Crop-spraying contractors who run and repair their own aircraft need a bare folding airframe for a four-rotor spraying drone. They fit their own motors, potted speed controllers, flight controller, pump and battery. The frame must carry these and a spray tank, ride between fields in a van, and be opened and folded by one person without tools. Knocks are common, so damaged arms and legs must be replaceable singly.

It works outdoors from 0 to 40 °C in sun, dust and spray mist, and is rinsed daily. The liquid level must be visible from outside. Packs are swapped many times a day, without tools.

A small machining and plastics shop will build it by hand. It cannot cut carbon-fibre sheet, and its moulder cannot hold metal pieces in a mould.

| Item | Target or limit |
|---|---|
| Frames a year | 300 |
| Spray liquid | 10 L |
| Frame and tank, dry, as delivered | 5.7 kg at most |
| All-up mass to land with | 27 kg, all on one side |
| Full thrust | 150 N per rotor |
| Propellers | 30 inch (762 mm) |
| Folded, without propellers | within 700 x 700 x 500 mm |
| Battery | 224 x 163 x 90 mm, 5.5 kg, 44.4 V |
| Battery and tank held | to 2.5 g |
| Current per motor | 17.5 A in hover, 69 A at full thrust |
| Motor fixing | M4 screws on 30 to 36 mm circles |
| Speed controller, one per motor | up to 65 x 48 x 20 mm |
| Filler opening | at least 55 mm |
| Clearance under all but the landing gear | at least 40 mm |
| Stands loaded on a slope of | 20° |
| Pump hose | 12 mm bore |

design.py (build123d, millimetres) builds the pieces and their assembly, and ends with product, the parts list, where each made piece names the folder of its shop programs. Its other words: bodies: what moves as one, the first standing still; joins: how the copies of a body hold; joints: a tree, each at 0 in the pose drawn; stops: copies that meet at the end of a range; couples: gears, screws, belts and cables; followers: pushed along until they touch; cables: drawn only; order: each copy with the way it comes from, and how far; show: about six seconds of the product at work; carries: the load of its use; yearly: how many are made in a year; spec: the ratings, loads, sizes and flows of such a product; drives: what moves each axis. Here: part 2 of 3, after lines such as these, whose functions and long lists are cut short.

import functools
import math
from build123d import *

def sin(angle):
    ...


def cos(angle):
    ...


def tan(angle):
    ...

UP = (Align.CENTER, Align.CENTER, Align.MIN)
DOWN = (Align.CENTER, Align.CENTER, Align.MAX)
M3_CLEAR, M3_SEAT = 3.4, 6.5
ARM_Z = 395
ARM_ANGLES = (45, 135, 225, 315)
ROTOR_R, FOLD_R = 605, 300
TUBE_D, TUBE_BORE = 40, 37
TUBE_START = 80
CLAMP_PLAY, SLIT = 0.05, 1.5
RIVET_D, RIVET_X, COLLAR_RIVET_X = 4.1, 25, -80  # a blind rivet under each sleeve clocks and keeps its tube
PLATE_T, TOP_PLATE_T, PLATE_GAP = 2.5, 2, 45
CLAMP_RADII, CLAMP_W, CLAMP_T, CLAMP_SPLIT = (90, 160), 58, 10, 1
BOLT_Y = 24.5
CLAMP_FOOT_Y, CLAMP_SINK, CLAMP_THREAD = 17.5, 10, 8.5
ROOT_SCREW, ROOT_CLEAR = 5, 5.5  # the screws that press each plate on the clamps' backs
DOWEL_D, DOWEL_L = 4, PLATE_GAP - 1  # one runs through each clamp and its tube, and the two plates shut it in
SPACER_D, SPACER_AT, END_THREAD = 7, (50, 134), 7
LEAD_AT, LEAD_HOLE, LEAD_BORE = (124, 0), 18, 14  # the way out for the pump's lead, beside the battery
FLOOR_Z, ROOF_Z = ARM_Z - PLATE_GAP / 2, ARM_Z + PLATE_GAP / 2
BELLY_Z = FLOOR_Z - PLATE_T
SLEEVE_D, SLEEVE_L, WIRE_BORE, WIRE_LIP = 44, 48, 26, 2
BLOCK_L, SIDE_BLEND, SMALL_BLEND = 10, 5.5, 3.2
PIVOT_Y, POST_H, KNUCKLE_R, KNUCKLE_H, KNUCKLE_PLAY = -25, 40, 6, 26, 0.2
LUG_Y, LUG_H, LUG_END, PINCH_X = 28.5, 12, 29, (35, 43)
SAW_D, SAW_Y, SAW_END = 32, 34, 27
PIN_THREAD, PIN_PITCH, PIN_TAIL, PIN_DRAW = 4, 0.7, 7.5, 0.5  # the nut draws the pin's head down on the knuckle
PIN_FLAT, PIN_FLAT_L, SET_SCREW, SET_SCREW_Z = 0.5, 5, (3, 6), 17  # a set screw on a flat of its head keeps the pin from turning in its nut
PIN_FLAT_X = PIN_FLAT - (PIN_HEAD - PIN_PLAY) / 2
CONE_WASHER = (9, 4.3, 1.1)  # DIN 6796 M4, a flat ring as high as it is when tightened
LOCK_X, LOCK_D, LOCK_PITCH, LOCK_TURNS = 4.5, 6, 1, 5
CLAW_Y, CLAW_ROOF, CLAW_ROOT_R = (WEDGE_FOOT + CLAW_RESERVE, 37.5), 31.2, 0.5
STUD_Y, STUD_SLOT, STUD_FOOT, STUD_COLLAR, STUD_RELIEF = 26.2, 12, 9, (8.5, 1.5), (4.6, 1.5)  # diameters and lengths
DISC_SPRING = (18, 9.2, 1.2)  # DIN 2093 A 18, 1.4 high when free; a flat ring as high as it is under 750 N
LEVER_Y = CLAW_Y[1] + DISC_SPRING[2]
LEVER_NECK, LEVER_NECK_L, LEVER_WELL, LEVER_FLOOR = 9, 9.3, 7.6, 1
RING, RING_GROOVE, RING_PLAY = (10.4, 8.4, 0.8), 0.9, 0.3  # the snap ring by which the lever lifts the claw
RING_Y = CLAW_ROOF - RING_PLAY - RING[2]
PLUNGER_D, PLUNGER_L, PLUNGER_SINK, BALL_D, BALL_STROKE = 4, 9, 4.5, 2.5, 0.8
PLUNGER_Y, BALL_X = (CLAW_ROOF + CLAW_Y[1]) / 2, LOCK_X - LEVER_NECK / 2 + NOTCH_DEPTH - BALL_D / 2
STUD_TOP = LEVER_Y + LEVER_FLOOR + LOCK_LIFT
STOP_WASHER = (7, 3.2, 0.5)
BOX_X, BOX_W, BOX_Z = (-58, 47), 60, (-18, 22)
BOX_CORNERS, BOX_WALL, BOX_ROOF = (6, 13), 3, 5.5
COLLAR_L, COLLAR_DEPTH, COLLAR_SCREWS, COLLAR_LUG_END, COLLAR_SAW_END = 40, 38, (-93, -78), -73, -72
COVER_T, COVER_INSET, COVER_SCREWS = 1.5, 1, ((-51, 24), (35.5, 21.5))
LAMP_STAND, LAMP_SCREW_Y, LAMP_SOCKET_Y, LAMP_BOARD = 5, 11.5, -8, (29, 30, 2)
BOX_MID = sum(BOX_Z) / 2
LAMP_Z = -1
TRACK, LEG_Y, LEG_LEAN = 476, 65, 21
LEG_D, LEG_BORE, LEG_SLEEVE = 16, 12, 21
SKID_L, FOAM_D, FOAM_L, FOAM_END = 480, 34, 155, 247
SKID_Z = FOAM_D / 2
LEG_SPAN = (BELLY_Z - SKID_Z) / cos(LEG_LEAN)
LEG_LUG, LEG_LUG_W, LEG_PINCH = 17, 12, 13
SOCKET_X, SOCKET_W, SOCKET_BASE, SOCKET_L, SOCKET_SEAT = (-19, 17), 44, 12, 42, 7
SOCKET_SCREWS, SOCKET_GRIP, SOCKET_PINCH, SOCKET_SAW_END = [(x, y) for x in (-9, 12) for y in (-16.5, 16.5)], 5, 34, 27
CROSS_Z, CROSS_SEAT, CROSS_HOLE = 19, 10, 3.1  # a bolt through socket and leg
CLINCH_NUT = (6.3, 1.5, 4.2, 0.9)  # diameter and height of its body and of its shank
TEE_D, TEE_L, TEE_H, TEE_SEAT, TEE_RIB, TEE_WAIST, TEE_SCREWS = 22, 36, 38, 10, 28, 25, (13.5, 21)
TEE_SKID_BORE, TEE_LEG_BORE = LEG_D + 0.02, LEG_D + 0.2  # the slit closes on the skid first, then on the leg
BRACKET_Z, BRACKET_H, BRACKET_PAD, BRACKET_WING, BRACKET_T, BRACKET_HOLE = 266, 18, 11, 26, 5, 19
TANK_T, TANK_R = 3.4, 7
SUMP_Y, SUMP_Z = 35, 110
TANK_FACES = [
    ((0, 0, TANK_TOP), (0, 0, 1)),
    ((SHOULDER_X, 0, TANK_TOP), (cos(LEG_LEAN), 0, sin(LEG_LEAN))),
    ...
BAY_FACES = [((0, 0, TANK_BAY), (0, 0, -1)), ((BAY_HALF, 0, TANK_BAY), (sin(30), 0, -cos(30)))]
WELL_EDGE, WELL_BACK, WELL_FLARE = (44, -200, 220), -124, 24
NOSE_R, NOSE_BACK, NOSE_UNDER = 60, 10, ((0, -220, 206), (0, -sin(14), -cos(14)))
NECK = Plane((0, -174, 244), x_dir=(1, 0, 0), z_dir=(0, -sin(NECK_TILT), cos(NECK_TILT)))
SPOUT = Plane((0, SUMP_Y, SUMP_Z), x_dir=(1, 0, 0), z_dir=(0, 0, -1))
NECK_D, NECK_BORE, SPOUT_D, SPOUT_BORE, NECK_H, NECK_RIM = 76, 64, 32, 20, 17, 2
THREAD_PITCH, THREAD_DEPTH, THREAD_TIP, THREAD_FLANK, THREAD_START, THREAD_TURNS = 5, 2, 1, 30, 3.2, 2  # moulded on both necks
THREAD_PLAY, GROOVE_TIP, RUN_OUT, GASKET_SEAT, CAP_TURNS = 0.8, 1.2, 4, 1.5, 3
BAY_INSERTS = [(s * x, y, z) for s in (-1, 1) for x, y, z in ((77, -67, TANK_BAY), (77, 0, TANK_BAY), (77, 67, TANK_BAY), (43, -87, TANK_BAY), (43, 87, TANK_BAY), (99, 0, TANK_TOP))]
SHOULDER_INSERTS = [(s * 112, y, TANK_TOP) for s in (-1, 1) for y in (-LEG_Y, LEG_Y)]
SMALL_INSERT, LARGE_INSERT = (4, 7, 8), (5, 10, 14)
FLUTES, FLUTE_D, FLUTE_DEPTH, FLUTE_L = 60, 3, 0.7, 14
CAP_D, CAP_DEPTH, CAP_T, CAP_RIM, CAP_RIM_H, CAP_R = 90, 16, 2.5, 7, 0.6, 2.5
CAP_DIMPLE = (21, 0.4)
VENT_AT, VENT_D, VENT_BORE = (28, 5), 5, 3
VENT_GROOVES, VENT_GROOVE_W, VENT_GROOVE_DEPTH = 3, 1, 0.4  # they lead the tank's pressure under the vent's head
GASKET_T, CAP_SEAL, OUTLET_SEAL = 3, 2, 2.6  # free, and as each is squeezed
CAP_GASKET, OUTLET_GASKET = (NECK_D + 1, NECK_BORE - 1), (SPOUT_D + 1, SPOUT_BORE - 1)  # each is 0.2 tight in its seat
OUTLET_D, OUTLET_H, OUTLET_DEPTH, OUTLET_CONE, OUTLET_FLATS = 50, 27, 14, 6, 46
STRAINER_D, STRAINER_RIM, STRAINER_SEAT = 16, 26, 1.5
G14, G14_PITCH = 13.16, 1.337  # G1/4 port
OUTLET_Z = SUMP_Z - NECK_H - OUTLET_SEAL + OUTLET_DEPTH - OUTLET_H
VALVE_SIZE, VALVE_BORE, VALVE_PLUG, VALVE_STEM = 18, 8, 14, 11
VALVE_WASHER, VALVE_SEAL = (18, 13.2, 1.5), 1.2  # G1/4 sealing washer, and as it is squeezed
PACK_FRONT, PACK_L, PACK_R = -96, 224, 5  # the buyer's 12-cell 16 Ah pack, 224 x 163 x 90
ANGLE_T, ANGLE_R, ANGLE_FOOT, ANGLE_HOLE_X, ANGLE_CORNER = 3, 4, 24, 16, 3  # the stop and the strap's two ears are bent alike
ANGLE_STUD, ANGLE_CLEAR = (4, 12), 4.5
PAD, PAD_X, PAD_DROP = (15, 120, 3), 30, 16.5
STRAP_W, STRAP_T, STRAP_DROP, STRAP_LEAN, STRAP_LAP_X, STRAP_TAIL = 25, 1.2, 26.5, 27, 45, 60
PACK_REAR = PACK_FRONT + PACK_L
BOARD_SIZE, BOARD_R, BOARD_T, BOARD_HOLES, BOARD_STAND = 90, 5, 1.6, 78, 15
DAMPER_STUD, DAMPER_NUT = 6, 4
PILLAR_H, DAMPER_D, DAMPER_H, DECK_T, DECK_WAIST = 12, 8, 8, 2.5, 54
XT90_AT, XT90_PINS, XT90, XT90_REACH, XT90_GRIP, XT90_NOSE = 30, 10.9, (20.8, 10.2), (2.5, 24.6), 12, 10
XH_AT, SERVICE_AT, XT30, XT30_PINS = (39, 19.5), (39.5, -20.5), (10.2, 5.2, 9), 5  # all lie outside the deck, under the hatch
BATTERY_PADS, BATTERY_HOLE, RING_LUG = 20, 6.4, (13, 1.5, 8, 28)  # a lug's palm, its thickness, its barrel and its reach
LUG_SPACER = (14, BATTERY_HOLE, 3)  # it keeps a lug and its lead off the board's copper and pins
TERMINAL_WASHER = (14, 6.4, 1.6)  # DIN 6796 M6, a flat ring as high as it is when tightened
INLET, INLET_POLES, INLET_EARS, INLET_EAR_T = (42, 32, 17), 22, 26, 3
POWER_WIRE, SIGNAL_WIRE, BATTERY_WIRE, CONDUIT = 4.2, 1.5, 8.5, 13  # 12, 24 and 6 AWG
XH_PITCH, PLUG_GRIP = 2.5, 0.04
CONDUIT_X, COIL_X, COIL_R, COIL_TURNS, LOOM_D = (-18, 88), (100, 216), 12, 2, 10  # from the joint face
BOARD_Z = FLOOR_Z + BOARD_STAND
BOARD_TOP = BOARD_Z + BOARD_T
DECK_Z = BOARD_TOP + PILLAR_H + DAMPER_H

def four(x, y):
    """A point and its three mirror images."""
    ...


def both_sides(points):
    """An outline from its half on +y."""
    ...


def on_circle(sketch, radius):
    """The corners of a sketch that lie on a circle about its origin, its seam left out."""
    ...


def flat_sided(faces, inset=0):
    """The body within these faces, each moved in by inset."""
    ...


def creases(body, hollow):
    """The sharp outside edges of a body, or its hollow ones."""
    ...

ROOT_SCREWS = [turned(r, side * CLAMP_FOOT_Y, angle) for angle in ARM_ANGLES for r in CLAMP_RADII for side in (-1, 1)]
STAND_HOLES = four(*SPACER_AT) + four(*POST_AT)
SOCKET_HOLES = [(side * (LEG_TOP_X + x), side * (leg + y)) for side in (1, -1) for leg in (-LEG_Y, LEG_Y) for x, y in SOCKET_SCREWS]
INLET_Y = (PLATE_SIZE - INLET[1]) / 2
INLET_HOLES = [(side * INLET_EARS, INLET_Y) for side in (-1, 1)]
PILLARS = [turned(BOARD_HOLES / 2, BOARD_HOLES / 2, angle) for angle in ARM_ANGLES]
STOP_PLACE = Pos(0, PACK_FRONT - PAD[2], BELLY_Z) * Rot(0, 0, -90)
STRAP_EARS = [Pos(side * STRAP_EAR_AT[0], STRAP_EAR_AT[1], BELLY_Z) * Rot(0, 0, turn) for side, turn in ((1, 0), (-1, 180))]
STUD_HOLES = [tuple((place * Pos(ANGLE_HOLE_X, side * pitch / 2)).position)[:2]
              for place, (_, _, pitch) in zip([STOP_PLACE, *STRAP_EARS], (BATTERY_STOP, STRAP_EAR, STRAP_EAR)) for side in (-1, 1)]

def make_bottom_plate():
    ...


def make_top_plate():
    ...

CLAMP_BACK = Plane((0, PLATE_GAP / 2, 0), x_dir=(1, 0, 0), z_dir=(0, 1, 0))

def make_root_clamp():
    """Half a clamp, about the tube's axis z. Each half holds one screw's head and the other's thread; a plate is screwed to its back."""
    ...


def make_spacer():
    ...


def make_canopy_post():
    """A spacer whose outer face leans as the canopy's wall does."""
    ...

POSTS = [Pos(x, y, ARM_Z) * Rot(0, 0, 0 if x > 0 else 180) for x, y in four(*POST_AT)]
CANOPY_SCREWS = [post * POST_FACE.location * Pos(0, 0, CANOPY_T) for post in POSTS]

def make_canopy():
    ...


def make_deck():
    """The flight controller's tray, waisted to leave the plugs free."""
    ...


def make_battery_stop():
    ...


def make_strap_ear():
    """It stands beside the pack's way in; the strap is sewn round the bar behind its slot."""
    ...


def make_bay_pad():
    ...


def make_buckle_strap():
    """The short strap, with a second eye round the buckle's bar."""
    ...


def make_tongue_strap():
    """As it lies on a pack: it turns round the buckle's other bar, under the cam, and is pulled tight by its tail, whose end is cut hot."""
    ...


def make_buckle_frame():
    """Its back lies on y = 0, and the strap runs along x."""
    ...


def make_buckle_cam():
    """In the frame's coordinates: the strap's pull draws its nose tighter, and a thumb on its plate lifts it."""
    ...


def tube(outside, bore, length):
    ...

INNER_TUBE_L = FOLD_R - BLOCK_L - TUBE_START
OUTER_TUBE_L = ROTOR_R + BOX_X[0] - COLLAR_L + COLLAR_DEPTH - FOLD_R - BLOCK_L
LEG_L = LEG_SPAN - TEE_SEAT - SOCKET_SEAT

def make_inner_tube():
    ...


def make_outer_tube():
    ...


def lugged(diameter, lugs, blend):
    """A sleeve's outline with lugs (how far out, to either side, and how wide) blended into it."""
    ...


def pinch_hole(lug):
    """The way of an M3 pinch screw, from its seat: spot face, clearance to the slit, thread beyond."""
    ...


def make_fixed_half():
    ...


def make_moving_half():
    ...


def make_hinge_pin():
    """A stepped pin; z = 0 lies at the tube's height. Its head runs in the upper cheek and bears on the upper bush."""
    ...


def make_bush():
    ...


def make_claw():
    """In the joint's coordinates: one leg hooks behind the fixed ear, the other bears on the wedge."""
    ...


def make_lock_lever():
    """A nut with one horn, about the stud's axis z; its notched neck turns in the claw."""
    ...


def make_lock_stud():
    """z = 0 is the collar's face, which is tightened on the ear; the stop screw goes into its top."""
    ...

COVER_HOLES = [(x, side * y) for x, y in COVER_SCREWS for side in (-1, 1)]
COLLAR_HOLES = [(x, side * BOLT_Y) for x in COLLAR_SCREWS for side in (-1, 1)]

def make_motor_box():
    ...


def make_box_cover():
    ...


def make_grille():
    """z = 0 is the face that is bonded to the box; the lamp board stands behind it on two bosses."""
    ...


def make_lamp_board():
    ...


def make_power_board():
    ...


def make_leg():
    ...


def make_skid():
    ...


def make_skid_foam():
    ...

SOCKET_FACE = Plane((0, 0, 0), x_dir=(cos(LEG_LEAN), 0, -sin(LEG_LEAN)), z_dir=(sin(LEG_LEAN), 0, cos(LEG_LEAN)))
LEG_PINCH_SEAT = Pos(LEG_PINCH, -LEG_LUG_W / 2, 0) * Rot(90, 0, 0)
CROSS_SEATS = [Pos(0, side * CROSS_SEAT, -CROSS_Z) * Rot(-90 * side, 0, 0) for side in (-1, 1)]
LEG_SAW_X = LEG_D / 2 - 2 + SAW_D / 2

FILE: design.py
def make_leg_socket():
    """The origin is where the leg's axis meets the bottom plate."""
    with BuildPart() as socket:
        with BuildSketch(Plane.XY.offset(-SOCKET_BASE)):
            with Locations((sum(SOCKET_X) / 2, 0)):
                RectangleRounded(SOCKET_X[1] - SOCKET_X[0], SOCKET_W, 4)
        extrude(amount=2 * SOCKET_BASE)
        split(bisect_by=SOCKET_FACE, keep=Keep.BOTTOM)
        extrude(Plane.XY.offset(-SOCKET_L) * lugged(LEG_SLEEVE, [(LEG_LUG, LEG_LUG_W)], 4.2), SOCKET_L - SOCKET_BASE)
        with Locations(Pos(0, 0, -SOCKET_L) * Rot(180, 0, 0)):
            CounterSinkHole((LEG_D + CLAMP_PLAY) / 2, (LEG_D + CLAMP_PLAY) / 2 + 0.5, SOCKET_L - SOCKET_SEAT, 90)
        with BuildSketch(Plane.XZ):
            with Locations((LEG_SAW_X, -SOCKET_SAW_END - 2 - SOCKET_L / 2)):
                SlotCenterToCenter(SOCKET_L, SAW_D, rotation=90)
        extrude(amount=SLIT / 2, both=True, mode=Mode.SUBTRACT)
        add(Pos(0, 0, -SOCKET_PINCH) * LEG_PINCH_SEAT * pinch_hole(LEG_LUG_W), mode=Mode.SUBTRACT)
        with Locations(*CROSS_SEATS):
            Cylinder(3.5, LEG_SLEEVE, align=UP, mode=Mode.SUBTRACT)
            Hole(CROSS_HOLE / 2)
        with Locations(SOCKET_FACE.offset(-SOCKET_GRIP)), Locations(*SOCKET_SCREWS):
            Cylinder(M3_SEAT / 2, 2 * SOCKET_BASE, align=DOWN, mode=Mode.SUBTRACT)
            Hole(M3_CLEAR / 2)
    return socket.part


TEE_SEATS = [Pos(LEG_LUG_W / 2, side * TEE_SCREWS[0], TEE_SCREWS[1]) * Rot(0, 90, 0) for side in (-1, 1)]


def make_tee():
    """Wraps round the skid, along y; two screws close its slit on skid and leg at once."""
    end = lugged(TEE_D, [(TEE_RIB, LEG_LUG_W)], SMALL_BLEND).rotate(Axis.Z, 90)
    ribs = lugged(LEG_SLEEVE, [(TEE_L / 2, LEG_LUG_W), (-TEE_L / 2, LEG_LUG_W)], SMALL_BLEND).rotate(Axis.Z, 90)
    with BuildPart() as tee:
        with BuildSketch(Plane.XZ):
            Circle(TEE_D / 2)
            Rectangle(TEE_D, TEE_D / 2, align=(Align.CENTER, Align.MIN))
        extrude(amount=TEE_WAIST / 2, both=True)
        with BuildSketch(Plane.XY.offset(TEE_D / 2)):
            add(ribs)
            Rectangle(TEE_D, TEE_WAIST, mode=Mode.INTERSECT)
        extrude(amount=TEE_RIB - TEE_D / 2)
        with Locations((0, 0, TEE_RIB)):
            Cylinder(LEG_SLEEVE / 2, TEE_H - TEE_RIB, align=UP, rotation=(0, 0, 90))
        for side in (-1, 1):
            extrude(Plane.XZ.offset(side * TEE_WAIST / 2) * end, side * (TEE_L - TEE_WAIST) / 2)
        with Locations(Plane.XZ):
            Hole(TEE_SKID_BORE / 2)
        with Locations((0, 0, TEE_H)):
            CounterSinkHole(TEE_LEG_BORE / 2, TEE_LEG_BORE / 2 + 0.5, TEE_H - TEE_SEAT, 90)
        Box(SLIT, TEE_L, TEE_H, align=UP, mode=Mode.SUBTRACT)
        add([seat * pinch_hole(LEG_LUG_W) for seat in TEE_SEATS], mode=Mode.SUBTRACT)
    return tee.part


def make_tank_bracket():
    """A slit ring on the leg, with a wing that lies against the tank."""
    with BuildPart() as bracket:
        with BuildSketch() as outline:
            Circle(LEG_SLEEVE / 2)
            Rectangle(LEG_LUG, LEG_LUG_W, align=(Align.MIN, Align.CENTER))
            with Locations((-BRACKET_PAD, -LEG_SLEEVE / 2 + 2)):
                Rectangle(BRACKET_T, BRACKET_WING + LEG_SLEEVE / 2 - 2, align=(Align.MIN, Align.MIN))
            fillet([v for v in on_circle(outline, LEG_SLEEVE / 2) if v.X > 0 or v.Y > 0], SMALL_BLEND)
            Polygon((-BRACKET_PAD, 0), (-BRACKET_PAD, -LEG_SLEEVE / 2), (0, -LEG_SLEEVE / 2), (0, 0), align=None)
            fillet(outline.vertices().group_by(Axis.X)[0].sort_by(Axis.Y)[0], 4)
            Circle((LEG_D + CLAMP_PLAY) / 2, mode=Mode.SUBTRACT)
            Rectangle(LEG_LUG, SLIT, align=(Align.MIN, Align.CENTER), mode=Mode.SUBTRACT)
        extrude(amount=BRACKET_H / 2, both=True)
        add(LEG_PINCH_SEAT * pinch_hole(LEG_LUG_W), mode=Mode.SUBTRACT)
        with Locations(Plane.YZ), Locations((BRACKET_HOLE, 0)):
            Hole(3)
    return bracket.part


SIDES = [Rot(0, 0, 0), Rot(0, 0, 180)]
FEET = [side * Pos(TRACK / 2, y, SKID_Z) * Rot(0, -LEG_LEAN, 0) for side in SIDES for y in (-LEG_Y, LEG_Y)]
SOCKETS = [foot * Pos(0, 0, LEG_SPAN) for foot in FEET]
BRACKETS = [foot * Pos(0, 0, (BRACKET_Z - SKID_Z) / cos(LEG_LEAN)) * Rot(180 * (k % 2), 0, 0) for k, foot in enumerate(FEET)]
SIDE_INSERTS = [bracket * Pos(-BRACKET_PAD, BRACKET_HOLE, 0) * Rot(0, 90, 0) for bracket in BRACKETS]


# ---------------------------------------------------------------- tank

@functools.cache
def tank_body(inset=0):
    """The tank as a solid, its skin moved in by inset."""
    well_back = ((0, WELL_BACK, 0), (0, 1, 0))
    blocks = [flat_sided(TANK_FACES, inset), flat_sided(BAY_FACES, -inset),
              flat_sided([(WELL_EDGE, (cos(2), 0, sin(2))), well_back], -inset),
              flat_sided([(WELL_EDGE, (cos(WELL_FLARE), sin(WELL_FLARE) / 3, -sin(WELL_FLARE))), well_back], -inset)]
    with BuildPart() as body:
        add(blocks[0])
        add(blocks[1:], mode=Mode.SUBTRACT)
        with BuildPart():
            with BuildSketch(NECK.offset(-inset)):
                with Locations((0, NOSE_BACK)):
                    Circle(NOSE_R - inset)
                    Rectangle(2 * (NOSE_R - inset), NOSE_R + NOSE_BACK, align=(Align.CENTER, Align.MIN))
            extrude(amount=-2 * NOSE_R + 20)
            split(bisect_by=Plane(NOSE_UNDER[0], z_dir=NOSE_UNDER[1]).offset(-inset), keep=Keep.BOTTOM)
        fillet(creases(body.part, False), TANK_R - inset)
        fillet(creases(body.part, True), TANK_R - TANK_T + inset)
    return body.part


TOP_INSERTS = [Pos(*at) for at in SHOULDER_INSERTS]
INSERTS = [*((Pos(*at), SMALL_INSERT) for at in BAY_INSERTS), *((place, LARGE_INSERT) for place in TOP_INSERTS + SIDE_INSERTS)]
NECKS = [(NECK, NECK_D, NECK_BORE), (SPOUT, SPOUT_D, SPOUT_BORE)]


def neck_form(diameter, inset):
    """A neck on z = 0, its skin moved in by inset."""
    radius, top = diameter / 2 - inset, NECK_H - inset
    with BuildPart() as neck:
        with BuildSketch(Plane.XZ) as section:
            Rectangle(radius, top, align=Align.MIN)
            if inset:
                Rectangle(diameter / 2, inset, align=(Align.MIN, Align.MAX))
                with Locations((diameter / 2, 0)):
                    Circle(inset, mode=Mode.SUBTRACT)
            else:
                fillet(section.vertices().group_by(Axis.Y)[-1].sort_by(Axis.X)[-1], NECK_RIM)
        revolve()
    return neck.part


def thread_turn(root, tip):
    """One turn of a neck's thread, from z = 0 and sunk a little into this diameter."""
    foot, crest = root / 2 - 0.3, root / 2 + THREAD_DEPTH
    with BuildPart() as turn:
        with BuildLine():
            Helix(THREAD_PITCH, THREAD_PITCH, crest)
        with BuildSketch(Plane.XZ):
            Polygon(*both_sides([(crest, tip / 2), (foot, tip / 2 + (crest - foot) * tan(THREAD_FLANK))]), align=None)
        sweep(is_frenet=True)
    return turn.part


def insert_boss(diameter, length, inset):
    """An insert's pocket under z = 0, with inset of wall round it."""
    with BuildPart() as boss:
        Cylinder(diameter / 2 + inset, length + inset, align=DOWN)
        if inset:
            fillet(boss.edges().sort_by(Axis.Z)[0], inset)
    return boss.part


def tank_form(inset=0):
    """The body with its two necks, less the room of the inserts, round which the wall closes as blind bosses."""
    plain = tank_body(inset)
    necks = [plane * neck_form(diameter, inset) for plane, diameter, _ in NECKS]
    ridges = [plane * Pos(0, 0, THREAD_START + k * THREAD_PITCH) * thread_turn(diameter, THREAD_TIP) for plane, diameter, _ in NECKS for k in range(THREAD_TURNS) if not inset]
    bosses = [place * insert_boss(diameter, length, inset) for place, (_, diameter, length) in INSERTS]
    with BuildPart() as form:
        add([plain, *necks, *ridges])
        add(bosses, mode=Mode.SUBTRACT)
    return form.part


def make_tank():
    """One moulding; only its two mouths are cut open."""
    outside, inside = tank_form(), tank_form(TANK_T)
    with BuildPart() as tank:
        add(outside)
        add(inside, mode=Mode.SUBTRACT)
        for plane, _, bore in NECKS:
            with Locations(plane.offset(NECK_H)):
                Hole(bore / 2, 2 * TANK_T)
    return tank.part


def groove_start(seal):
    """Where a cap's groove begins, from its floor: the gasket lifts the cap until the flanks bear."""
    return THREAD_START + (GROOVE_TIP - THREAD_TIP + THREAD_PLAY * tan(THREAD_FLANK)) / 2 - NECK_H - seal


def run_out(diameter):
    """The diameter of the relief behind a cap's thread."""
    return diameter + THREAD_PLAY + 2 * THREAD_DEPTH + 0.2


def neck_room(diameter, depth, seal):
    """The hollow of a cap for this neck, under its floor at z = 0: the thread, its relief, and the gasket's seat."""
    groove = thread_turn(diameter + THREAD_PLAY, GROOVE_TIP)
    with BuildPart() as room:
        add([Pos(0, 0, groove_start(seal) + k * THREAD_PITCH) * groove for k in range(-1, CAP_TURNS)])
        split(bisect_by=Plane.XY.offset(-GASKET_SEAT - RUN_OUT / 2), keep=Keep.BOTTOM)
        Cylinder((diameter + THREAD_PLAY) / 2, 2 * depth, align=DOWN)
        with Locations((0, 0, -GASKET_SEAT)):
            Cylinder(run_out(diameter) / 2, RUN_OUT, align=DOWN)
    return room.part


def make_cap():
    """z = 0 is the inside of its top, where the gasket lies."""
    top, room = CAP_T + CAP_RIM_H, neck_room(NECK_D, CAP_DEPTH, CAP_SEAL)
    with BuildPart() as cap:
        with BuildSketch(Plane.XZ) as section:
            Polygon((0, -CAP_DEPTH), (CAP_D / 2, -CAP_DEPTH), (CAP_D / 2, top), (CAP_D / 2 - CAP_RIM, top), (CAP_D / 2 - CAP_RIM - 1, CAP_T), (0, CAP_T), align=None)
            fillet(section.vertices().group_by(Axis.Y)[-1].sort_by(Axis.X)[-1], CAP_R)
        revolve()
        add(room, mode=Mode.SUBTRACT)
        with Locations((0, 0, -CAP_DEPTH)), PolarLocations((CAP_D + FLUTE_D) / 2 - FLUTE_DEPTH, FLUTES):
            Cylinder(FLUTE_D / 2, FLUTE_L, align=UP, mode=Mode.SUBTRACT)
        with Locations((0, 0, CAP_T)):
            Hole(CAP_DIMPLE[0] / 2, CAP_DIMPLE[1])
        with Locations(VENT_AT):
            Hole(VENT_D / 2)
    return cap.part


def make_cap_gasket():
    return tube(*CAP_GASKET, GASKET_T)


def make_outlet_gasket():
    return tube(*OUTLET_GASKET, GASKET_T)


def make_outlet_nut():
    """Screws on the spout; the strainer's rim lies under its gasket, and the valve hangs below."""
    room = Pos(0, 0, OUTLET_H - OUTLET_DEPTH) * Rot(180, 0, 0) * neck_room(SPOUT_D, OUTLET_DEPTH, OUTLET_SEAL)
    with BuildPart() as nut:
        Cylinder(OUTLET_D / 2, OUTLET_H, align=UP)
        chamfer(nut.edges().sort_by(Axis.Z)[0], OUTLET_CONE)
        with BuildSketch(Plane.XY.offset(OUTLET_H)):
            Circle(OUTLET_D)
            RegularPolygon(OUTLET_FLATS / 2, 6, major_radius=False, mode=Mode.SUBTRACT)
        extrude(amount=-OUTLET_DEPTH, mode=Mode.SUBTRACT)
        add(room, mode=Mode.SUBTRACT)
        with Locations((0, 0, OUTLET_H)):
            Hole(STRAINER_RIM / 2, OUTLET_DEPTH + STRAINER_SEAT)
            Hole(G14 / 2)
    return nut.part


# ---------------------------------------------------------------- standard parts and bought units

KEYS = {3: (2.5, 2), 4: (3, 2.5), 5: (4, 3), 6: (5, 4)}  # across flats in a cap head and in a button head


def cap_screw(d, length):
    """ISO 4762."""
    with BuildPart() as screw:
        Cylinder({3: 5.5}[d] / 2, d, align=UP)
        chamfer(screw.edges().sort_by(Axis.Z)[-1], d / 10)
        Cylinder(d / 2, length, align=DOWN)
        with BuildSketch(Plane.XY.offset(d)):
            RegularPolygon(KEYS[d][0] / 2, 6, major_radius=False)
        extrude(amount=-0.55 * d, mode=Mode.SUBTRACT)
    return screw.part


def button_screw(d, length):
    """ISO 7380."""
    rim, height = 0.95 * d, 0.55 * d
    with BuildPart() as screw:
        with BuildSketch(Plane.XZ):
            with BuildLine():
                Polyline((0.4 * d, height), (0, height), (0, -length), (d / 2, -length), (d / 2, 0), (rim, 0), (rim, 0.15 * height))
                RadiusArc((rim, 0.15 * height), (0.4 * d, height), -1.2 * d)
            make_face()
        revolve()
        with BuildSketch(Plane.XY.offset(height)):
            RegularPolygon(KEYS[d][1] / 2, 6, major_radius=False)
        extrude(amount=-0.6 * height, mode=Mode.SUBTRACT)
    return screw.part


def set_screw(d, length):
    """ISO 4026."""
    with BuildPart() as screw:
        Cylinder(d / 2, length, align=DOWN)
        chamfer(screw.edges().sort_by(Axis.Z)[0], d / 6)
        with BuildSketch():
            RegularPolygon(d / 4, 6, major_radius=False)
        extrude(amount=-2 * d / 3, mode=Mode.SUBTRACT)
    return screw.part


def make_lamp_screw():
    with BuildPart() as screw:
        Cylinder(2.1, 1.8, align=UP)
        fillet(screw.edges().sort_by(Axis.Z)[-1], 0.7)
        Cylinder(1.1, 4.7, align=DOWN)
        with Locations((0, 0, -4.7)):
            Cone(0.2, 1.1, 1.8, align=DOWN)
    return screw.part


def hexagon(flats, length, bore):
    with BuildPart() as piece:
        with BuildSketch():
            RegularPolygon(flats / 2, 6, major_radius=False)
            Circle(bore / 2, mode=Mode.SUBTRACT)
        extrude(amount=length)
    return piece.part


def lock_nut(d):
    """ISO 10511."""
    flats, metal, height = {3: (5.5, 2.4, 4), 4: (7, 2.9, 5), 6: (10, 5.2, 7)}[d]
    with BuildPart() as nut:
        add(hexagon(flats, metal, d))
        add(tube(flats - 0.3, d, height))
    return nut.part


def make_clinch_nut():
    body, height, shank, depth = CLINCH_NUT
    with BuildPart() as nut:
        Cylinder(body / 2, height, align=UP)
        Cylinder(shank / 2, depth, align=DOWN)
        Hole(1.5)
    return nut.part


def make_clinch_stud():
    """Its head lies flush with the sheet's far face, z = 0."""
    d, length = ANGLE_STUD
    with BuildPart() as stud:
        Cylinder(d / 2, length, align=UP)
        chamfer(stud.edges().sort_by(Axis.Z)[-1], 0.45)
    return stud.part


def make_dowel():
    with BuildPart() as dowel:
        Cylinder(DOWEL_D / 2, DOWEL_L, align=UP)
        chamfer(dowel.edges().filter_by(GeomType.CIRCLE), 0.4)
    return dowel.part


def make_tube_rivet():
    """As set: its head lies on z = 0, its bulb inside the tube."""
    grip = (SLEEVE_D - TUBE_BORE) / 2 + 0.2
    with BuildPart() as rivet:
        Cylinder(4, 1.3, align=UP)
        fillet(rivet.edges().sort_by(Axis.Z)[-1], 1)
        Cylinder(RIVET_D / 2, grip, align=DOWN)
        with Locations((0, 0, -grip)):
            Cylinder(2.75, 3, align=DOWN)
        fillet(rivet.edges().sort_by(Axis.Z)[0], 1.5)
    return rivet.part


def make_plunger():
    """A spring plunger's body, about its ball's centre; the ball looks along z."""
    nose = BALL_D / 2 - BALL_STROKE + 0.1
    with BuildPart() as plunger:
        with Locations((0, 0, nose)):
            Cylinder(PLUNGER_D / 2, PLUNGER_L, align=DOWN)
            chamfer(plunger.edges().sort_by(Axis.Z)[-1], 0.4)
            Hole(BALL_D / 2 + 0.02, BALL_D + BALL_STROKE)
        with BuildSketch(Plane.XY.offset(nose - PLUNGER_L)):
            RegularPolygon(1, 6, major_radius=False)
        extrude(amount=2, mode=Mode.SUBTRACT)
    return plunger.part


def make_board_pillar():
    with BuildPart() as pillar:
        with BuildSketch():
            RegularPolygon(5.5 / 2, 6, major_radius=False)
        extrude(amount=BOARD_STAND)
        Cylinder(1.5, BOARD_STAND + DAMPER_STUD, align=UP)
        Hole(1.5, END_THREAD)
    return pillar.part


def make_ring_lug():
    """Its palm lies under z = 0, and its barrel points along y."""
    palm, thickness, barrel, reach = RING_LUG
    with BuildPart() as lug:
        with BuildSketch():
            Circle(palm / 2)
            Rectangle(barrel, reach / 2, align=(Align.CENTER, Align.MIN))
            Circle(BATTERY_HOLE / 2, mode=Mode.SUBTRACT)
        extrude(amount=-thickness)
        with BuildSketch(Plane.XZ.offset(-reach)), Locations((0, -barrel / 2 - 0.5)):
            Circle(barrel / 2)
        extrude(amount=reach - palm + 2)
    return lug.part


def make_battery_socket():
    """It stands on z = 0 with its mouth toward +y; one cut corner keys the plug."""
    width, length, height = INLET
    with BuildPart() as socket:
        Box(width, length, height, align=UP)
        with BuildSketch():
            SlotCenterToCenter(2 * INLET_EARS, 10)
            with GridLocations(2 * INLET_EARS, 0, 2, 1):
                Circle(M3_CLEAR / 2, mode=Mode.SUBTRACT)
        extrude(amount=INLET_EAR_T)
        extrude(Plane.XZ.offset(-length / 2) * Pos(0, height / 2) * Rot(0, 0, 180) * keyed(width - 3, height - 3), length / 2, mode=Mode.SUBTRACT)
    return socket.part


def blind_insert(d, body, length):
    """z = 0 is the tank's skin."""
    with BuildPart() as insert:
        Cylinder(body / 2, length, align=DOWN)
        Hole(d / 2, length - 1.5)
    return insert.part


def make_damper():
    with BuildPart() as damper:
        Cylinder(DAMPER_D / 2, DAMPER_H, align=UP)
        Cylinder(1.5, DAMPER_STUD, align=DOWN)
        with Locations((0, 0, DAMPER_H)):
            Hole(1.5, DAMPER_NUT)
    return damper.part

def make_tube_grommet():
    with BuildPart() as grommet:
        Cylinder(TUBE_D / 2, 2, align=DOWN)
        Cylinder(TUBE_BORE / 2 + 0.1, 6, align=UP)
        Hole(TUBE_BORE / 2 - 2.5)
    return grommet.part


def make_fold_grommet():
    """It grips the conduit in the wire bore; its flange lies under z = 0, on the side that takes the pull."""
    with BuildPart() as grommet:
        Cylinder(WIRE_BORE / 2 + 2.5, 2, align=DOWN)
        Cylinder(WIRE_BORE / 2 + 0.1, BLOCK_L - 1, align=UP)
        Hole(CONDUIT / 2)
    return grommet.part


def wall_grommet(hole, wall, bore):
    """It has a lip on each side of a wall that stands on z = 0."""
    with BuildPart() as grommet:
        Cylinder(hole / 2, wall, align=UP)
        with Locations((0, 0, -0.75), (0, 0, wall + 0.75)):
            Cylinder(hole / 2 + 1, 1.5)
        Hole(bore / 2)
    return grommet.part


def make_snap_ring():
    with BuildPart() as ring:
        add(tube(*RING))
        Box(RING[0], 1.5, 2 * RING[2], align=(Align.MIN, Align.CENTER, Align.CENTER), mode=Mode.SUBTRACT)
    return ring.part


def make_vent():
    """It is pulled through its hole until the bead springs out under the cap's top. Its head is an umbrella, which lifts to let a warm tank's air out."""
    with BuildPart() as vent:
        Cylinder(VENT_D / 2 + 0.1, CAP_T, align=UP)
        Cylinder(VENT_D / 2 + 0.7, 1, align=DOWN)
        with PolarLocations(VENT_D / 2 - VENT_GROOVE_DEPTH, VENT_GROOVES):
            Box(VENT_D, VENT_GROOVE_W, 2 * CAP_T, align=(Align.MIN, Align.CENTER, Align.CENTER), mode=Mode.SUBTRACT)
        with Locations((0, 0, CAP_T)):
            Cylinder(VENT_D / 2 + 1, CAP_RIM_H, align=UP)
        with Locations((0, 0, -1)):
            Cone(VENT_BORE / 2 + 0.3, VENT_D / 2, 6, align=DOWN)
        Hole(VENT_BORE / 2)
    return vent.part


def make_strainer():
    with BuildPart() as strainer:
        Cylinder(STRAINER_RIM / 2 - 0.1, STRAINER_SEAT, align=UP)
        Cylinder(STRAINER_D / 2, 32, align=UP)
        Cylinder(STRAINER_D / 2 - 1, 31, align=UP, mode=Mode.SUBTRACT)
        with Locations(*[(0, 0, z) for z in range(7, 30, 3)]), Locations((STRAINER_D / 2, 0), (-STRAINER_D / 2, 0)):
            Box(STRAINER_D - 4, STRAINER_D, 1, mode=Mode.SUBTRACT)
    return strainer.part


def make_valve_body():
    """An angle valve: G1/4 stem up, 12 mm barb toward +y, the plug along x."""
    with BuildPart() as valve:
        Box(VALVE_SIZE, VALVE_SIZE, VALVE_SIZE)
        Cylinder(G14 / 2, VALVE_SIZE / 2 + VALVE_STEM, align=UP)
        with BuildSketch():
            Polygon((0, 0), (5.5, 0), (5.5, 16), (6.5, 16), (5.5, 22), (6.5, 22), (5.5, 28), (6.5, 28), (5.2, 34), (0, 34), align=None)
        revolve(axis=Axis.Y)
        for turn in ((0, 0, 0), (-90, 0, 0)):
            with Locations(Rot(*turn)):
                Cylinder(VALVE_BORE / 2, 40, align=UP, mode=Mode.SUBTRACT)
        with Locations(Plane.YZ.offset(VALVE_SIZE / 2)):
            Hole(VALVE_PLUG / 2, VALVE_SIZE - 2)
    return valve.part


def make_valve_plug():
    """Drawn shut: a quarter turn brings its two ports to the stem and the barb."""
    with BuildPart() as plug:
        with Locations(Plane.YZ.offset(2.05 - VALVE_SIZE / 2)):
            Cylinder(VALVE_PLUG / 2 - 0.03, VALVE_SIZE - 1, align=UP)
        with BuildSketch(Plane.YZ.offset(VALVE_SIZE / 2 + 1)):
            with Locations((9, 0)):
                SlotCenterToCenter(18, 8)
        extrude(amount=4)
        Sphere(VALVE_BORE / 2 + 0.1, mode=Mode.SUBTRACT)
        for turn in ((90, 0, 0), (0, 0, 0)):
            with Locations(Rot(*turn)):
                Cylinder(VALVE_BORE / 2, VALVE_PLUG, align=UP, mode=Mode.SUBTRACT)
    return plug.part


def keyed(width, height):
    """The section of an XT plug, with two corners cut so that it fits one way only."""
    with BuildSketch() as section:
        Rectangle(width, height)
        chamfer(section.vertices().group_by(Axis.X)[0], height / 4)
    return section.sketch


def make_power_socket():
    """XT90PW, along x from its mouth."""
    width, height = XT90
    with BuildPart() as socket:
        extrude(Plane.YZ * keyed(width, height), -sum(XT90_REACH))
        extrude(Plane.YZ * keyed(width - 2, height - 2), -XT90_NOSE - 0.5, mode=Mode.SUBTRACT)
    return socket.part


def make_power_plug():
    """XT90, along x from its shoulder."""
    width, height = XT90
    with BuildPart() as plug:
        extrude(Plane.YZ * keyed(width, height), XT90_GRIP)
        extrude(Plane.YZ * keyed(width - 2 + PLUG_GRIP, height - 2 + PLUG_GRIP), -XT90_NOSE)
    return plug.part


def make_service_socket():
    """XT30, upright."""
    with BuildPart() as socket:
        extrude(keyed(*XT30[:2]), XT30[2])
    return socket.part


def xh_socket(ways):
    with BuildPart() as socket:
        Box(XH_PITCH * ways + 2.4, 5.8, 7, align=UP)
        with Locations((0, 0, 2)):
            Box(XH_PITCH * ways + 0.8, 4.2, 5, align=UP, mode=Mode.SUBTRACT)
    return socket.part


def xh_plug(ways):
    with BuildPart() as plug:
        with Locations((0, 0, 2)):
            Box(XH_PITCH * ways + 0.8 + PLUG_GRIP, 4.2, 7.5, align=UP)
    return plug.part


def make_throttle_plug():
    """A servo socket, along x, with the two cut edges that key it."""
    with BuildPart() as plug:
        with BuildSketch(Plane.YZ) as section:
            Rectangle(10, 4, align=(Align.CENTER, Align.MIN))
            chamfer(section.vertices().group_by(Axis.Y)[-1], 1)
        extrude(amount=18)
    return plug.part


# ---------------------------------------------------------------- places

ARMS = [Pos(0, 0, ARM_Z) * Rot(0, 0, angle) for angle in ARM_ANGLES]
FOLDS = [arm * Pos(FOLD_R, 0, 0) for arm in ARMS]
PIVOTS = [fold * Pos(0, PIVOT_Y, 0) for fold in FOLDS]
LOCKS = [fold * Pos(LOCK_X, 0, 0) * Rot(-90, 0, 0) for fold in FOLDS]
BOXES = [arm * Pos(ROTOR_R, 0, 0) for arm in ARMS]
GRILLES = [box * Plane.YZ.offset(BOX_X[1]).location * Pos(0, BOX_MID, 0) for box in BOXES]
LAMPS = [grille * Pos(0, LAMP_Z - BOX_MID, -LAMP_STAND - BOARD_T) for grille in GRILLES]
ALONG, FLIP = Rot(0, 90, 0), Rot(180, 0, 0)
LAMP_SOCKETS = [lamp * Pos(0, LAMP_SOCKET_Y, 0) * FLIP for lamp in LAMPS]
EDGES = [Pos(0, 0, BOARD_TOP) * Rot(0, 0, angle) for angle in ARM_ANGLES]
POWER_SOCKETS = [edge * Pos(XT90_AT + XT90_REACH[1], 0, XT90[1] / 2) * FLIP for edge in EDGES]
SIGNAL_SOCKETS = [edge * Pos(*XH_AT, 0) * Rot(0, 0, 90) for edge in EDGES]
PUMP_SOCKET, THROTTLE_HEADER, MODULE_SOCKET = [edge * Pos(*SERVICE_AT, 0) * Rot(0, 0, 90) for edge in EDGES[:3]]
TERMINALS = [Pos(side * BATTERY_PADS / 2, 0, BOARD_Z) for side in (-1, 1)]
LUGS = [terminal * Pos(0, 0, -LUG_SPACER[2]) for terminal in TERMINALS]
TIP_PLUGS = [box * Pos(0, -12, BOX_Z[0] + XT90[1] / 2) * Rot(0, 0, 180) for box in BOXES]
THROTTLE_PLUGS = [box * Pos(-12, 14, BOX_Z[0]) for box in BOXES]
CLAMPS = [arm * Pos(r, 0, 0) * Plane.YZ.location * Rot(0, 0, turn) for arm in ARMS for turn in (180, 0) for r in CLAMP_RADII]
RIVETS = [place * Pos(x, 0, -SLEEVE_D / 2) * FLIP for fold, box in zip(FOLDS, BOXES) for place, x in ((fold, -RIVET_X), (fold, RIVET_X), (box, COLLAR_RIVET_X))]
DETENTS = [fold * Pos(BALL_X, PLUNGER_Y, 0) * ALONG for fold in FOLDS]
CAP = NECK.location * Pos(0, 0, NECK_H + CAP_SEAL)
OUTLET = Pos(0, SUMP_Y, OUTLET_Z)
VALVE = OUTLET * Pos(0, 0, -VALVE_SEAL - VALVE_SIZE / 2)
STRAP = Pos(0, PACK_REAR, BELLY_Z - STRAP_DROP)
PADS = [STOP_PLACE * Pos(0, 0, -PAD_DROP) * ALONG, *(Pos(side * PAD_X, PACK_FRONT + PACK_L / 2, BELLY_Z) for side in (-1, 1))]


def point(place, x=0, y=0, z=0):
    return list((place * Pos(x, y, z)).position)


def way(place, x, y, z):
    return list(Vector(point(place, x, y, z)) - place.position)


if __name__ == "__main__":
    clamp, spacer, post, socket, tee, bracket = make_root_clamp(), make_spacer(), make_canopy_post(), make_leg_socket(), make_tee(), make_tank_bracket()
    inner, outer, leg, skid, foam = make_inner_tube(), make_outer_tube(), make_leg(), make_skid(), make_skid_foam()
    fixed, moving, pin, bush, claw, lever, stud = make_fixed_half(), make_moving_half(), make_hinge_pin(), make_bush(), make_claw(), make_lock_lever(), make_lock_stud()
    box, cover, grille, lamp = make_motor_box(), make_box_cover(), make_grille(), make_lamp_board()
    pinch, short, medium, nut = cap_screw(3, 12), button_screw(3, 8), button_screw(3, 10), lock_nut(3)
    clamp_screw, dowel, rivet, clinch_nut, power_plug = cap_screw(3, 20), make_dowel(), make_tube_rivet(), make_clinch_nut(), make_power_plug()
    root_screw, small_insert, large_insert = button_screw(ROOT_SCREW, 8), blind_insert(*SMALL_INSERT), blind_insert(*LARGE_INSERT)
    assembly = Compound(children=[
        Pos(0, 0, BELLY_Z) * make_bottom_plate(),  # Bottom plate-1
        Pos(0, 0, ROOF_Z) * make_top_plate(),  # Top plate-1
        *[place * clamp for place in CLAMPS],  # Root clamp
        *[arm * Pos(r, 0, -DOWEL_L / 2) * dowel for arm in ARMS for r in CLAMP_RADII],  # Root dowel
        *[place * CLAMP_BACK.location * Pos(BOLT_Y, 0, -CLAMP_SINK) * clamp_screw for place in CLAMPS],  # Clamp screw, thread lock
        *[Pos(x, y, z) * turn * root_screw for z, turn in ((BELLY_Z, FLIP), (ROOF_Z + TOP_PLATE_T, Rot())) for x, y in ROOT_SCREWS],  # Root screw, thread lock
        *[Pos(x, y, ARM_Z) * spacer for x, y in four(*SPACER_AT)],  # Spacer
        *[place * post for place in POSTS],  # Canopy post
        *[Pos(x, y, z) * turn * short for z, turn in ((BELLY_Z, FLIP), (ROOF_Z + TOP_PLATE_T, Rot())) for x, y in STAND_HOLES],  # Plate screw, thread lock
        Pos(0, 0, 0) * make_canopy(),  # Canopy-1
        *[place * tube(8, 3, 1) for place in CANOPY_SCREWS],  # Canopy washer
        *[place * Pos(0, 0, 1) * short for place in CANOPY_SCREWS],  # Canopy screw
        Pos(0, 0, BOARD_Z) * Rot(0, 0, ARM_ANGLES[0]) * make_power_board(),  # Power board-1
        *[Pos(x, y, FLOOR_Z) * make_board_pillar() for x, y in PILLARS],  # Board pillar
        *[Pos(x, y, BELLY_Z) * FLIP * short for x, y in PILLARS],  # Board screw, thread lock
        *[Pos(x, y, BOARD_TOP) * hexagon(5.5, PILLAR_H, 3) for x, y in PILLARS],  # Deck pillar
        *[Pos(x, y, BOARD_TOP + PILLAR_H) * make_damper() for x, y in PILLARS],  # Damper
        Pos(0, 0, DECK_Z) * Rot(0, 0, ARM_ANGLES[0]) * make_deck(),  # Deck-1
        *[Pos(x, y, DECK_Z + DECK_T) * button_screw(3, 6) for x, y in PILLARS],  # Deck screw, thread lock
        *[place * make_power_socket() for place in POWER_SOCKETS],  # Power socket
        *[place * power_plug for place in POWER_SOCKETS],  # Power plug
        *[place * xh_socket(4) for place in SIGNAL_SOCKETS],  # Signal socket
        *[place * xh_plug(4) for place in SIGNAL_SOCKETS],  # Signal plug
        *[place * make_service_socket() for place in (PUMP_SOCKET, MODULE_SOCKET)],  # Service socket
        THROTTLE_HEADER * xh_socket(5),  # Throttle header-1
        *[place * xh_socket(2) for place in LAMP_SOCKETS],  # Lamp socket
        *[place * xh_plug(2) for place in LAMP_SOCKETS],  # Lamp plug
        *[place * power_plug for place in TIP_PLUGS],  # Controller plug
        *[place * make_throttle_plug() for place in THROTTLE_PLUGS],  # Throttle plug
        *[place * tube(*LUG_SPACER) for place in LUGS],  # Lug spacer
        *[place * make_ring_lug() for place in LUGS],  # Ring lug
        *[place * Pos(0, 0, -RING_LUG[1]) * FLIP * button_screw(6, 16) for place in LUGS],  # Terminal screw
        *[place * Pos(0, 0, BOARD_T) * tube(*TERMINAL_WASHER) for place in TERMINALS],  # Terminal spring washer
        *[place * Pos(0, 0, BOARD_T + TERMINAL_WASHER[2]) * lock_nut(6) for place in TERMINALS],  # Terminal nut
        Pos(0, INLET_Y, FLOOR_Z) * make_battery_socket(),  # Battery socket-1
        *[Pos(x, y, BELLY_Z) * FLIP * button_screw(3, 12) for x, y in INLET_HOLES],  # Inlet screw
        *[Pos(x, y, FLOOR_Z + INLET_EAR_T) * nut for x, y in INLET_HOLES],  # Inlet nut
        Pos(*LEAD_AT, BELLY_Z) * wall_grommet(LEAD_HOLE, PLATE_T, LEAD_BORE),  # Lead grommet-1
        *[arm * Pos(TUBE_START, 0, 0) * ALONG * inner for arm in ARMS],  # Inner tube
        *[arm * Pos(TUBE_START, 0, 0) * ALONG * make_tube_grommet() for arm in ARMS],  # Tube grommet
        *[fold * fixed for fold in FOLDS],  # Fixed half
        *[fold * moving for fold in FOLDS],  # Moving half
        *[fold * Pos(side * x, BOLT_Y, LUG_H / 2) * pinch for fold in FOLDS for side in (-1, 1) for x in PINCH_X],  # Sleeve screw, thread lock
        *[place * rivet for place in RIVETS],  # Tube rivet
        *[fold * Pos(-BLOCK_L, 0, 0) * ALONG * make_fold_grommet() for fold in FOLDS],  # Fold grommet
        *[pivot * pin for pivot in PIVOTS],  # Hinge pin
        *[pivot * turn * Pos(0, 0, KNUCKLE_H / 2) * bush for pivot in PIVOTS for turn in (Rot(), FLIP)],  # Bush
        *[pivot * Pos(0, 0, -POST_H / 2) * FLIP * tube(*CONE_WASHER) for pivot in PIVOTS],  # Pin spring washer
        *[pivot * Pos(0, 0, -POST_H / 2 - CONE_WASHER[2]) * FLIP * lock_nut(PIN_THREAD) for pivot in PIVOTS],  # Pin nut
        *[pivot * Pos(PIN_FLAT_X - SET_SCREW[1], 0, SET_SCREW_Z) * Rot(0, -90, 0) * set_screw(*SET_SCREW) for pivot in PIVOTS],  # Pin set screw, thread lock
        *[fold * claw for fold in FOLDS],  # Claw
        *[place * make_plunger() for place in DETENTS],  # Detent plunger, thread lock
        *[place * Sphere(BALL_D / 2) for place in DETENTS],  # Detent ball
        *[lock * Pos(0, 0, CLAW_Y[1]) * tube(*DISC_SPRING) for lock in LOCKS],  # Lever disc spring
        *[lock * Pos(0, 0, LEVER_Y) * lever for lock in LOCKS],  # Lock lever
        *[lock * Pos(0, 0, RING_Y) * make_snap_ring() for lock in LOCKS],  # Lever snap ring
        *[lock * Pos(0, 0, STUD_Y) * stud for lock in LOCKS],  # Lock stud, thread lock
        *[lock * Pos(0, 0, STUD_TOP) * tube(*STOP_WASHER) for lock in LOCKS],  # Stop washer
        *[lock * Pos(0, 0, STUD_TOP + STOP_WASHER[2]) * cap_screw(3, 6) for lock in LOCKS],  # Stop screw, thread lock
        *[fold * Pos(BLOCK_L, 0, 0) * ALONG * outer for fold in FOLDS],  # Outer tube
        *[place * box for place in BOXES],  # Motor box
        *[place * Pos(x, y, LUG_H / 2) * pinch for place in BOXES for x, y in COLLAR_HOLES],  # Collar screw, thread lock
        *[place * Pos(BOX_X[0] + BOX_WALL, 0, 0) * Rot(0, -90, 0) * wall_grommet(WIRE_BORE, BOX_WALL + COLLAR_L - COLLAR_DEPTH, LOOM_D) for place in BOXES],  # Box grommet
        *[place * Pos(0, 0, BOX_Z[0] - COVER_T) * cover for place in BOXES],  # Box cover
        *[place * Pos(x, y, BOX_Z[0] - COVER_T) * FLIP * button_screw(3, 6) for place in BOXES for x, y in COVER_HOLES],  # Cover screw, thread lock
        *[place * grille for place in GRILLES[1:3]],  # Green grille
        *[place * grille for place in GRILLES[::3]],  # Pale grille
        *[place * lamp for place in LAMPS],  # Lamp board
        *[place * Pos(side * LAMP_SCREW_Y, 0, 0) * FLIP * make_lamp_screw() for place in LAMPS for side in (-1, 1)],  # Lamp screw
        *[place * socket for place in SOCKETS],  # Leg socket
        *[Pos(x, y, FLOOR_Z) * clinch_nut for x, y in SOCKET_HOLES],  # Socket nut
        *[Pos(x, y, BELLY_Z - SOCKET_GRIP) * FLIP * medium for x, y in SOCKET_HOLES],  # Socket screw, thread lock
        *[place * CROSS_SEATS[0] * cap_screw(3, 25) for place in SOCKETS],  # Leg bolt
        *[place * CROSS_SEATS[1] * nut for place in SOCKETS],  # Leg nut
        *[foot * Pos(0, 0, TEE_SEAT) * leg for foot in FEET],  # Leg
        *[place * bracket for place in BRACKETS],  # Tank bracket
        *[place * LEG_PINCH_SEAT * pinch for place in [s * Pos(0, 0, -SOCKET_PINCH) for s in SOCKETS] + BRACKETS],  # Leg screw, thread lock
        *[foot * tee for foot in FEET],  # Tee
        *[foot * seat * pinch for foot in FEET for seat in TEE_SEATS],  # Tee screw, thread lock
        *[side * Pos(TRACK / 2, SKID_L / 2, SKID_Z) * Rot(90, 0, 0) * skid for side in SIDES],  # Skid
        *[side * Pos(TRACK / 2, end * FOAM_END, SKID_Z) * Rot(end * 90, 0, 0) * foam for side in SIDES for end in (-1, 1)],  # Skid foam
        STOP_PLACE * make_battery_stop(),  # Battery stop-1
        *[place * make_strap_ear() for place in STRAP_EARS],  # Strap ear
        *[Pos(x, y, FLOOR_Z) * FLIP * make_clinch_stud() for x, y in STUD_HOLES],  # Angle stud
        *[Pos(x, y, BELLY_Z - ANGLE_T) * FLIP * lock_nut(ANGLE_STUD[0]) for x, y in STUD_HOLES],  # Angle nut
        *[place * make_bay_pad() for place in PADS],  # Bay pad
        STRAP * make_tongue_strap(),  # Tongue strap-1
        STRAP * Rot(0, 180, 0) * make_buckle_strap(),  # Buckle strap-1
        STRAP * make_buckle_frame(),  # Buckle frame-1
        STRAP * make_buckle_cam(),  # Buckle cam-1
        Pos(0, 0, 0) * make_tank(),  # Tank-1
        *[Pos(*at) * small_insert for at in BAY_INSERTS],  # Bay insert
        *[place * large_insert for place in TOP_INSERTS + SIDE_INSERTS],  # Hanger insert
        *[place * Pos(0, 0, BRACKET_T) * button_screw(5, 16) for place in SIDE_INSERTS],  # Tank screw, thread lock
        CAP * make_cap(),  # Cap-1
        CAP * Pos(0, 0, -GASKET_T) * make_cap_gasket(),  # Cap gasket-1
        CAP * Pos(*VENT_AT, 0) * make_vent(),  # Vent-1
        OUTLET * make_outlet_nut(),  # Outlet nut-1
        OUTLET * Pos(0, 0, OUTLET_H - OUTLET_DEPTH) * make_outlet_gasket(),  # Outlet gasket-1
        OUTLET * Pos(0, 0, OUTLET_H - OUTLET_DEPTH - STRAINER_SEAT) * make_strainer(),  # Strainer-1
        VALVE * Pos(0, 0, VALVE_SIZE / 2) * tube(*VALVE_WASHER),  # Valve washer-1
        VALVE * make_valve_body(),  # Valve body-1
        VALVE * make_valve_plug(),  # Valve plug-1
    ])


# ---------------------------------------------------------------- the product

def copies(name, first=1, count=1):
    return [f"{name}-{n}" for n in range(first, first + count)]


def of_arm(k, name, count=1):
    """The copies of a piece that belong to arm k, from 0."""
    return copies(name, k * count + 1, count)


def put(names, towards, travel=30):
    return {"put": names, "from": list(towards), "travel": travel}


def threads(male, d, pitch, start, end):
    return {"male": male, "d": d, "pitch": pitch, "from": list(start), "to": list(end)}


ABOVE, BELOW, REARWARD = (0, 0, 1), (0, 0, -1), (0, 1, 0)
GRILLE_COPIES = ["Pale grille-1", "Green grille-1", "Green grille-2", "Pale grille-2"]
ALLOY, HARD_ALLOY, SHEET_ALLOY, BLACK = "aluminium 6061-T6", "aluminium 7075-T6", "aluminium 5052-H32", "#28282b anodised"
NATURAL, BLACKENED = "#dedcf0 plastic", "blackened stainless steel"
PLATE_STOCK = ALLOY
LAMINATE = "phenolic laminate"


def carbon_tube(outside, bore, length):
    return {"bought": f"carbon fibre tube {outside} x {bore}, 3K roll-wrapped, h8, {length:.0f} long", "material": "carbon fibre", "finish": "#38383b plastic",
            "grams": round(math.pi / 4 * (outside**2 - bore**2) * length * 1.55e-3)}


def made(folder, material, finish, **more):
    return {"folder": folder, "material": material, "finish": finish, **more}


def standard(size, finish="stainless steel"):
    return {"bought": size, "finish": finish}


def insert(d, pitch, length):
    return {"bought": f"blind heat-set insert M{d} x {length}, knurled and grooved", "material": "brass", "finish": "brass", "threads": [threads(False, d, pitch, (0, 0, 0), (0, 0, 1.5 - length))]}


def webbing(length):
    return {"bought": f"polyester webbing {STRAP_W} x {STRAP_T}, 7 kN, {length} long", "material": "fabric", "finish": "black fabric", "grams": round(0.025 * length)}


def plug(name, grams, colour):
    return {"bought": name, "material": "PA6", "finish": f"{colour} plastic", "grams": grams}


VALVE_NAME = "angle plug valve G1/4 to 12 mm hose barb, PP"
PLUNGER_NAME = "ball spring plunger M4 x 9, 8.5 to 14 N"
BUCKLE_NAME = "sprung cam buckle for 25 mm webbing, 2.5 kN"
pieces = {
    "Bottom plate": made("bottom_plate", PLATE_STOCK, BLACK),
    "Top plate": made("top_plate", PLATE_STOCK, BLACK),
    "Deck": made("deck", LAMINATE, "#2c2c2e plastic"),
    "Root clamp": made("root_clamp", ALLOY, BLACK),
    "Spacer": made("spacer", ALLOY, BLACK),
    "Canopy post": made("canopy_post", ALLOY, BLACK),
    "Canopy": made("canopy", "ASA", "#e4e8fb plastic"),
    "Power board": made("power_board", "FR4", "green"),
    "Lamp board": made("lamp_board", "FR4", "white"),
    "Fixed half": made("fixed_half", ALLOY, BLACK),
    "Moving half": made("moving_half", ALLOY, BLACK, threads=[threads(False, LOCK_D, LOCK_PITCH, (LOCK_X, STUD_Y, 0), (LOCK_X, WIRE_BORE / 2, 0))]),
    "Hinge pin": made("hinge_pin", "stainless steel 420", BLACKENED, threads=[threads(True, PIN_THREAD, PIN_PITCH, (0, 0, -POST_H / 2 - 0.6), (0, 0, -POST_H / 2 - PIN_TAIL))]),
    "Bush": made("bush", "phosphor bronze", "bronze"),
    "Claw": made("claw", HARD_ALLOY, BLACK),
    "Lock lever": made("lock_lever", HARD_ALLOY, BLACK, threads=[threads(False, LOCK_D, LOCK_PITCH, (0, 0, -LEVER_NECK_L), (0, 0, LEVER_FLOOR))]),
    "Lock stud, thread lock": made("lock_stud", "stainless steel 303", "stainless steel", threads=[
        threads(True, LOCK_D, LOCK_PITCH, (0, 0, -STUD_FOOT), (0, 0, -STUD_RELIEF[1])), threads(True, LOCK_D, LOCK_PITCH, (0, 0, STUD_COLLAR[1] + STUD_RELIEF[1]), (0, 0, STUD_TOP - STUD_Y))]),
    "Motor box": made("motor_box", ALLOY, BLACK),
    "Box cover": made("box_cover", SHEET_ALLOY, BLACK),
    "Green grille": made("grille", "PC", "#1c5a45 plastic"),
    "Pale grille": made("grille", "PC", "#a4a2b4 plastic"),
    "Leg socket": made("leg_socket", ALLOY, BLACK),
    "Tank bracket": made("tank_bracket", ALLOY, BLACK),
    "Tee": made("tee", ALLOY, BLACK),
    "Battery stop": made("battery_stop", SHEET_ALLOY, BLACK),
    "Strap ear": made("strap_ear", SHEET_ALLOY, BLACK),
    "Skid foam": made("skid_foam", "foam", "#3e3e42 foam"),
    "Tank": made("tank", "HDPE", NATURAL),
    "Cap": made("cap", "PP", "#e2e0e6 plastic"),
    "Cap gasket": made("cap_gasket", "foam", "white foam"),  # closed-cell EPDM sponge
    "Outlet gasket": made("outlet_gasket", "rubber FKM", "black rubber"),
    "Outlet nut": made("outlet_nut", "PP", "#e2e0e6 plastic", threads=[threads(False, G14, G14_PITCH, (0, 0, 0), (0, 0, 10))]),
    "Inner tube": carbon_tube(TUBE_D, TUBE_BORE, INNER_TUBE_L),
    "Outer tube": carbon_tube(TUBE_D, TUBE_BORE, OUTER_TUBE_L),
    "Leg": carbon_tube(LEG_D, LEG_BORE, LEG_L),
    "Skid": carbon_tube(LEG_D, LEG_BORE, SKID_L),
    "Root dowel": standard(f"ISO2338 {DOWEL_D}x{DOWEL_L}"),
    "Clamp screw, thread lock": standard("ISO4762 M3x20"),
    "Root screw, thread lock": standard("ISO7380 M5x8"),
    "Tube rivet": {"bought": "sealed blind rivet ISO 16585 4 x 9.5", "material": "stainless steel 304", "finish": BLACKENED, "set": True},
    "Plate screw, thread lock": standard("ISO7380 M3x8"),
    "Canopy screw": standard("ISO7380 M3x8"),
    "Canopy washer": {"bought": "rubber washer 8 x 3 x 1", "material": "rubber EPDM", "finish": "white rubber"},
    "Board screw, thread lock": standard("ISO7380 M3x8"),
    "Deck screw, thread lock": standard("ISO7380 M3x6"),
    "Cover screw, thread lock": standard("ISO7380 M3x6"),
    "Socket screw, thread lock": standard("ISO7380 M3x10"),
    "Socket nut": standard("CLINCH M3"),
    "Angle stud": standard("STUD M4x12"),
    "Angle nut": standard("ISO10511 M4"),
    "Bay pad": {"bought": "self-adhesive rubber strip 15 x 3, 120 long", "material": "rubber EPDM", "finish": "black rubber"},
    "Tongue strap": webbing(220),
    "Buckle strap": webbing(190),
    "Buckle frame": {"bought": BUCKLE_NAME, "material": "stainless steel 316", "finish": BLACKENED},
    "Buckle cam": {"bought": BUCKLE_NAME, "material": "stainless steel 316", "finish": BLACKENED},
    "Leg bolt": standard("ISO4762 M3x25", BLACKENED),
    "Leg nut": standard("ISO10511 M3", BLACKENED),
    "Sleeve screw, thread lock": standard("ISO4762 M3x12"),
    "Collar screw, thread lock": standard("ISO4762 M3x12"),
    "Leg screw, thread lock": standard("ISO4762 M3x12"),
    "Tee screw, thread lock": standard("ISO4762 M3x12", BLACKENED),
    "Tank screw, thread lock": standard("ISO7380 M5x16"),

    "Lamp screw": standard("TAPPING 2.2x6.5"),
    "Stop screw, thread lock": standard("ISO4762 M3x6"),
    "Stop washer": standard("ISO7089 M3"),
    "Lever disc spring": {"bought": "disc spring DIN 2093 A 18 x 9.2 x 1", "material": "stainless spring steel 301", "finish": BLACKENED},
    "Lever snap ring": {"bought": "snap ring for a 9 mm shaft, 0.8 thick", "material": "stainless spring steel 301", "finish": "stainless steel", "flexible": True},
    "Detent plunger, thread lock": {"bought": PLUNGER_NAME, "material": "stainless steel 303", "finish": BLACKENED, "threads": [threads(True, PLUNGER_D, 0.7, (0, 0, 0), (0, 0, 1 - PLUNGER_L))]},
    "Detent ball": {"bought": PLUNGER_NAME, "material": "stainless steel 420", "finish": "stainless steel"},
    "Pin spring washer": {"bought": "conical spring washer DIN 6796 M4", "material": "stainless spring steel 301", "finish": BLACKENED},
    "Pin nut": standard("ISO10511 M4", BLACKENED),
    "Pin set screw, thread lock": standard("ISO4026 M3x6", BLACKENED),
    "Lug spacer": {"bought": "tinned copper spacer washer 14 x 6.4 x 3", "material": "copper", "finish": "tin"},
    "Ring lug": {"bought": "tinned copper ring lug 16 mm2, M6", "material": "copper", "finish": "tin"},
    "Terminal screw": standard("ISO7380 M6x16"),
    "Terminal spring washer": {"bought": "conical spring washer DIN 6796 M6", "material": "stainless spring steel 301", "finish": "stainless steel"},
    "Terminal nut": standard("ISO7040 M6"),
    "Inlet screw": standard("ISO7380 M3x12"),
    "Inlet nut": standard("ISO10511 M3"),
    "Board pillar": {"bought": "hexagon pillar M3 x 15, male and female", "material": "stainless steel 303", "finish": "stainless steel",
                     "threads": [threads(False, 3, 0.5, (0, 0, 0), (0, 0, END_THREAD)), threads(True, 3, 0.5, (0, 0, BOARD_STAND), (0, 0, BOARD_STAND + DAMPER_STUD))]},
    "Deck pillar": {"bought": "hexagon pillar M3 x 12, tapped through", "material": "brass", "finish": "brass", "threads": [threads(False, 3, 0.5, (0, 0, 0), (0, 0, PILLAR_H))]},
    "Damper": {"bought": "silicone bobbin mount 8 x 8, M3 stud and M3 nut", "material": "silicone", "finish": "#4a7fc0 rubber", "grams": 1.5,
               "threads": [threads(True, 3, 0.5, (0, 0, 0), (0, 0, -DAMPER_STUD)), threads(False, 3, 0.5, (0, 0, DAMPER_H), (0, 0, DAMPER_H - DAMPER_NUT))]},
    "Bay insert": insert(4, 0.7, SMALL_INSERT[2]),
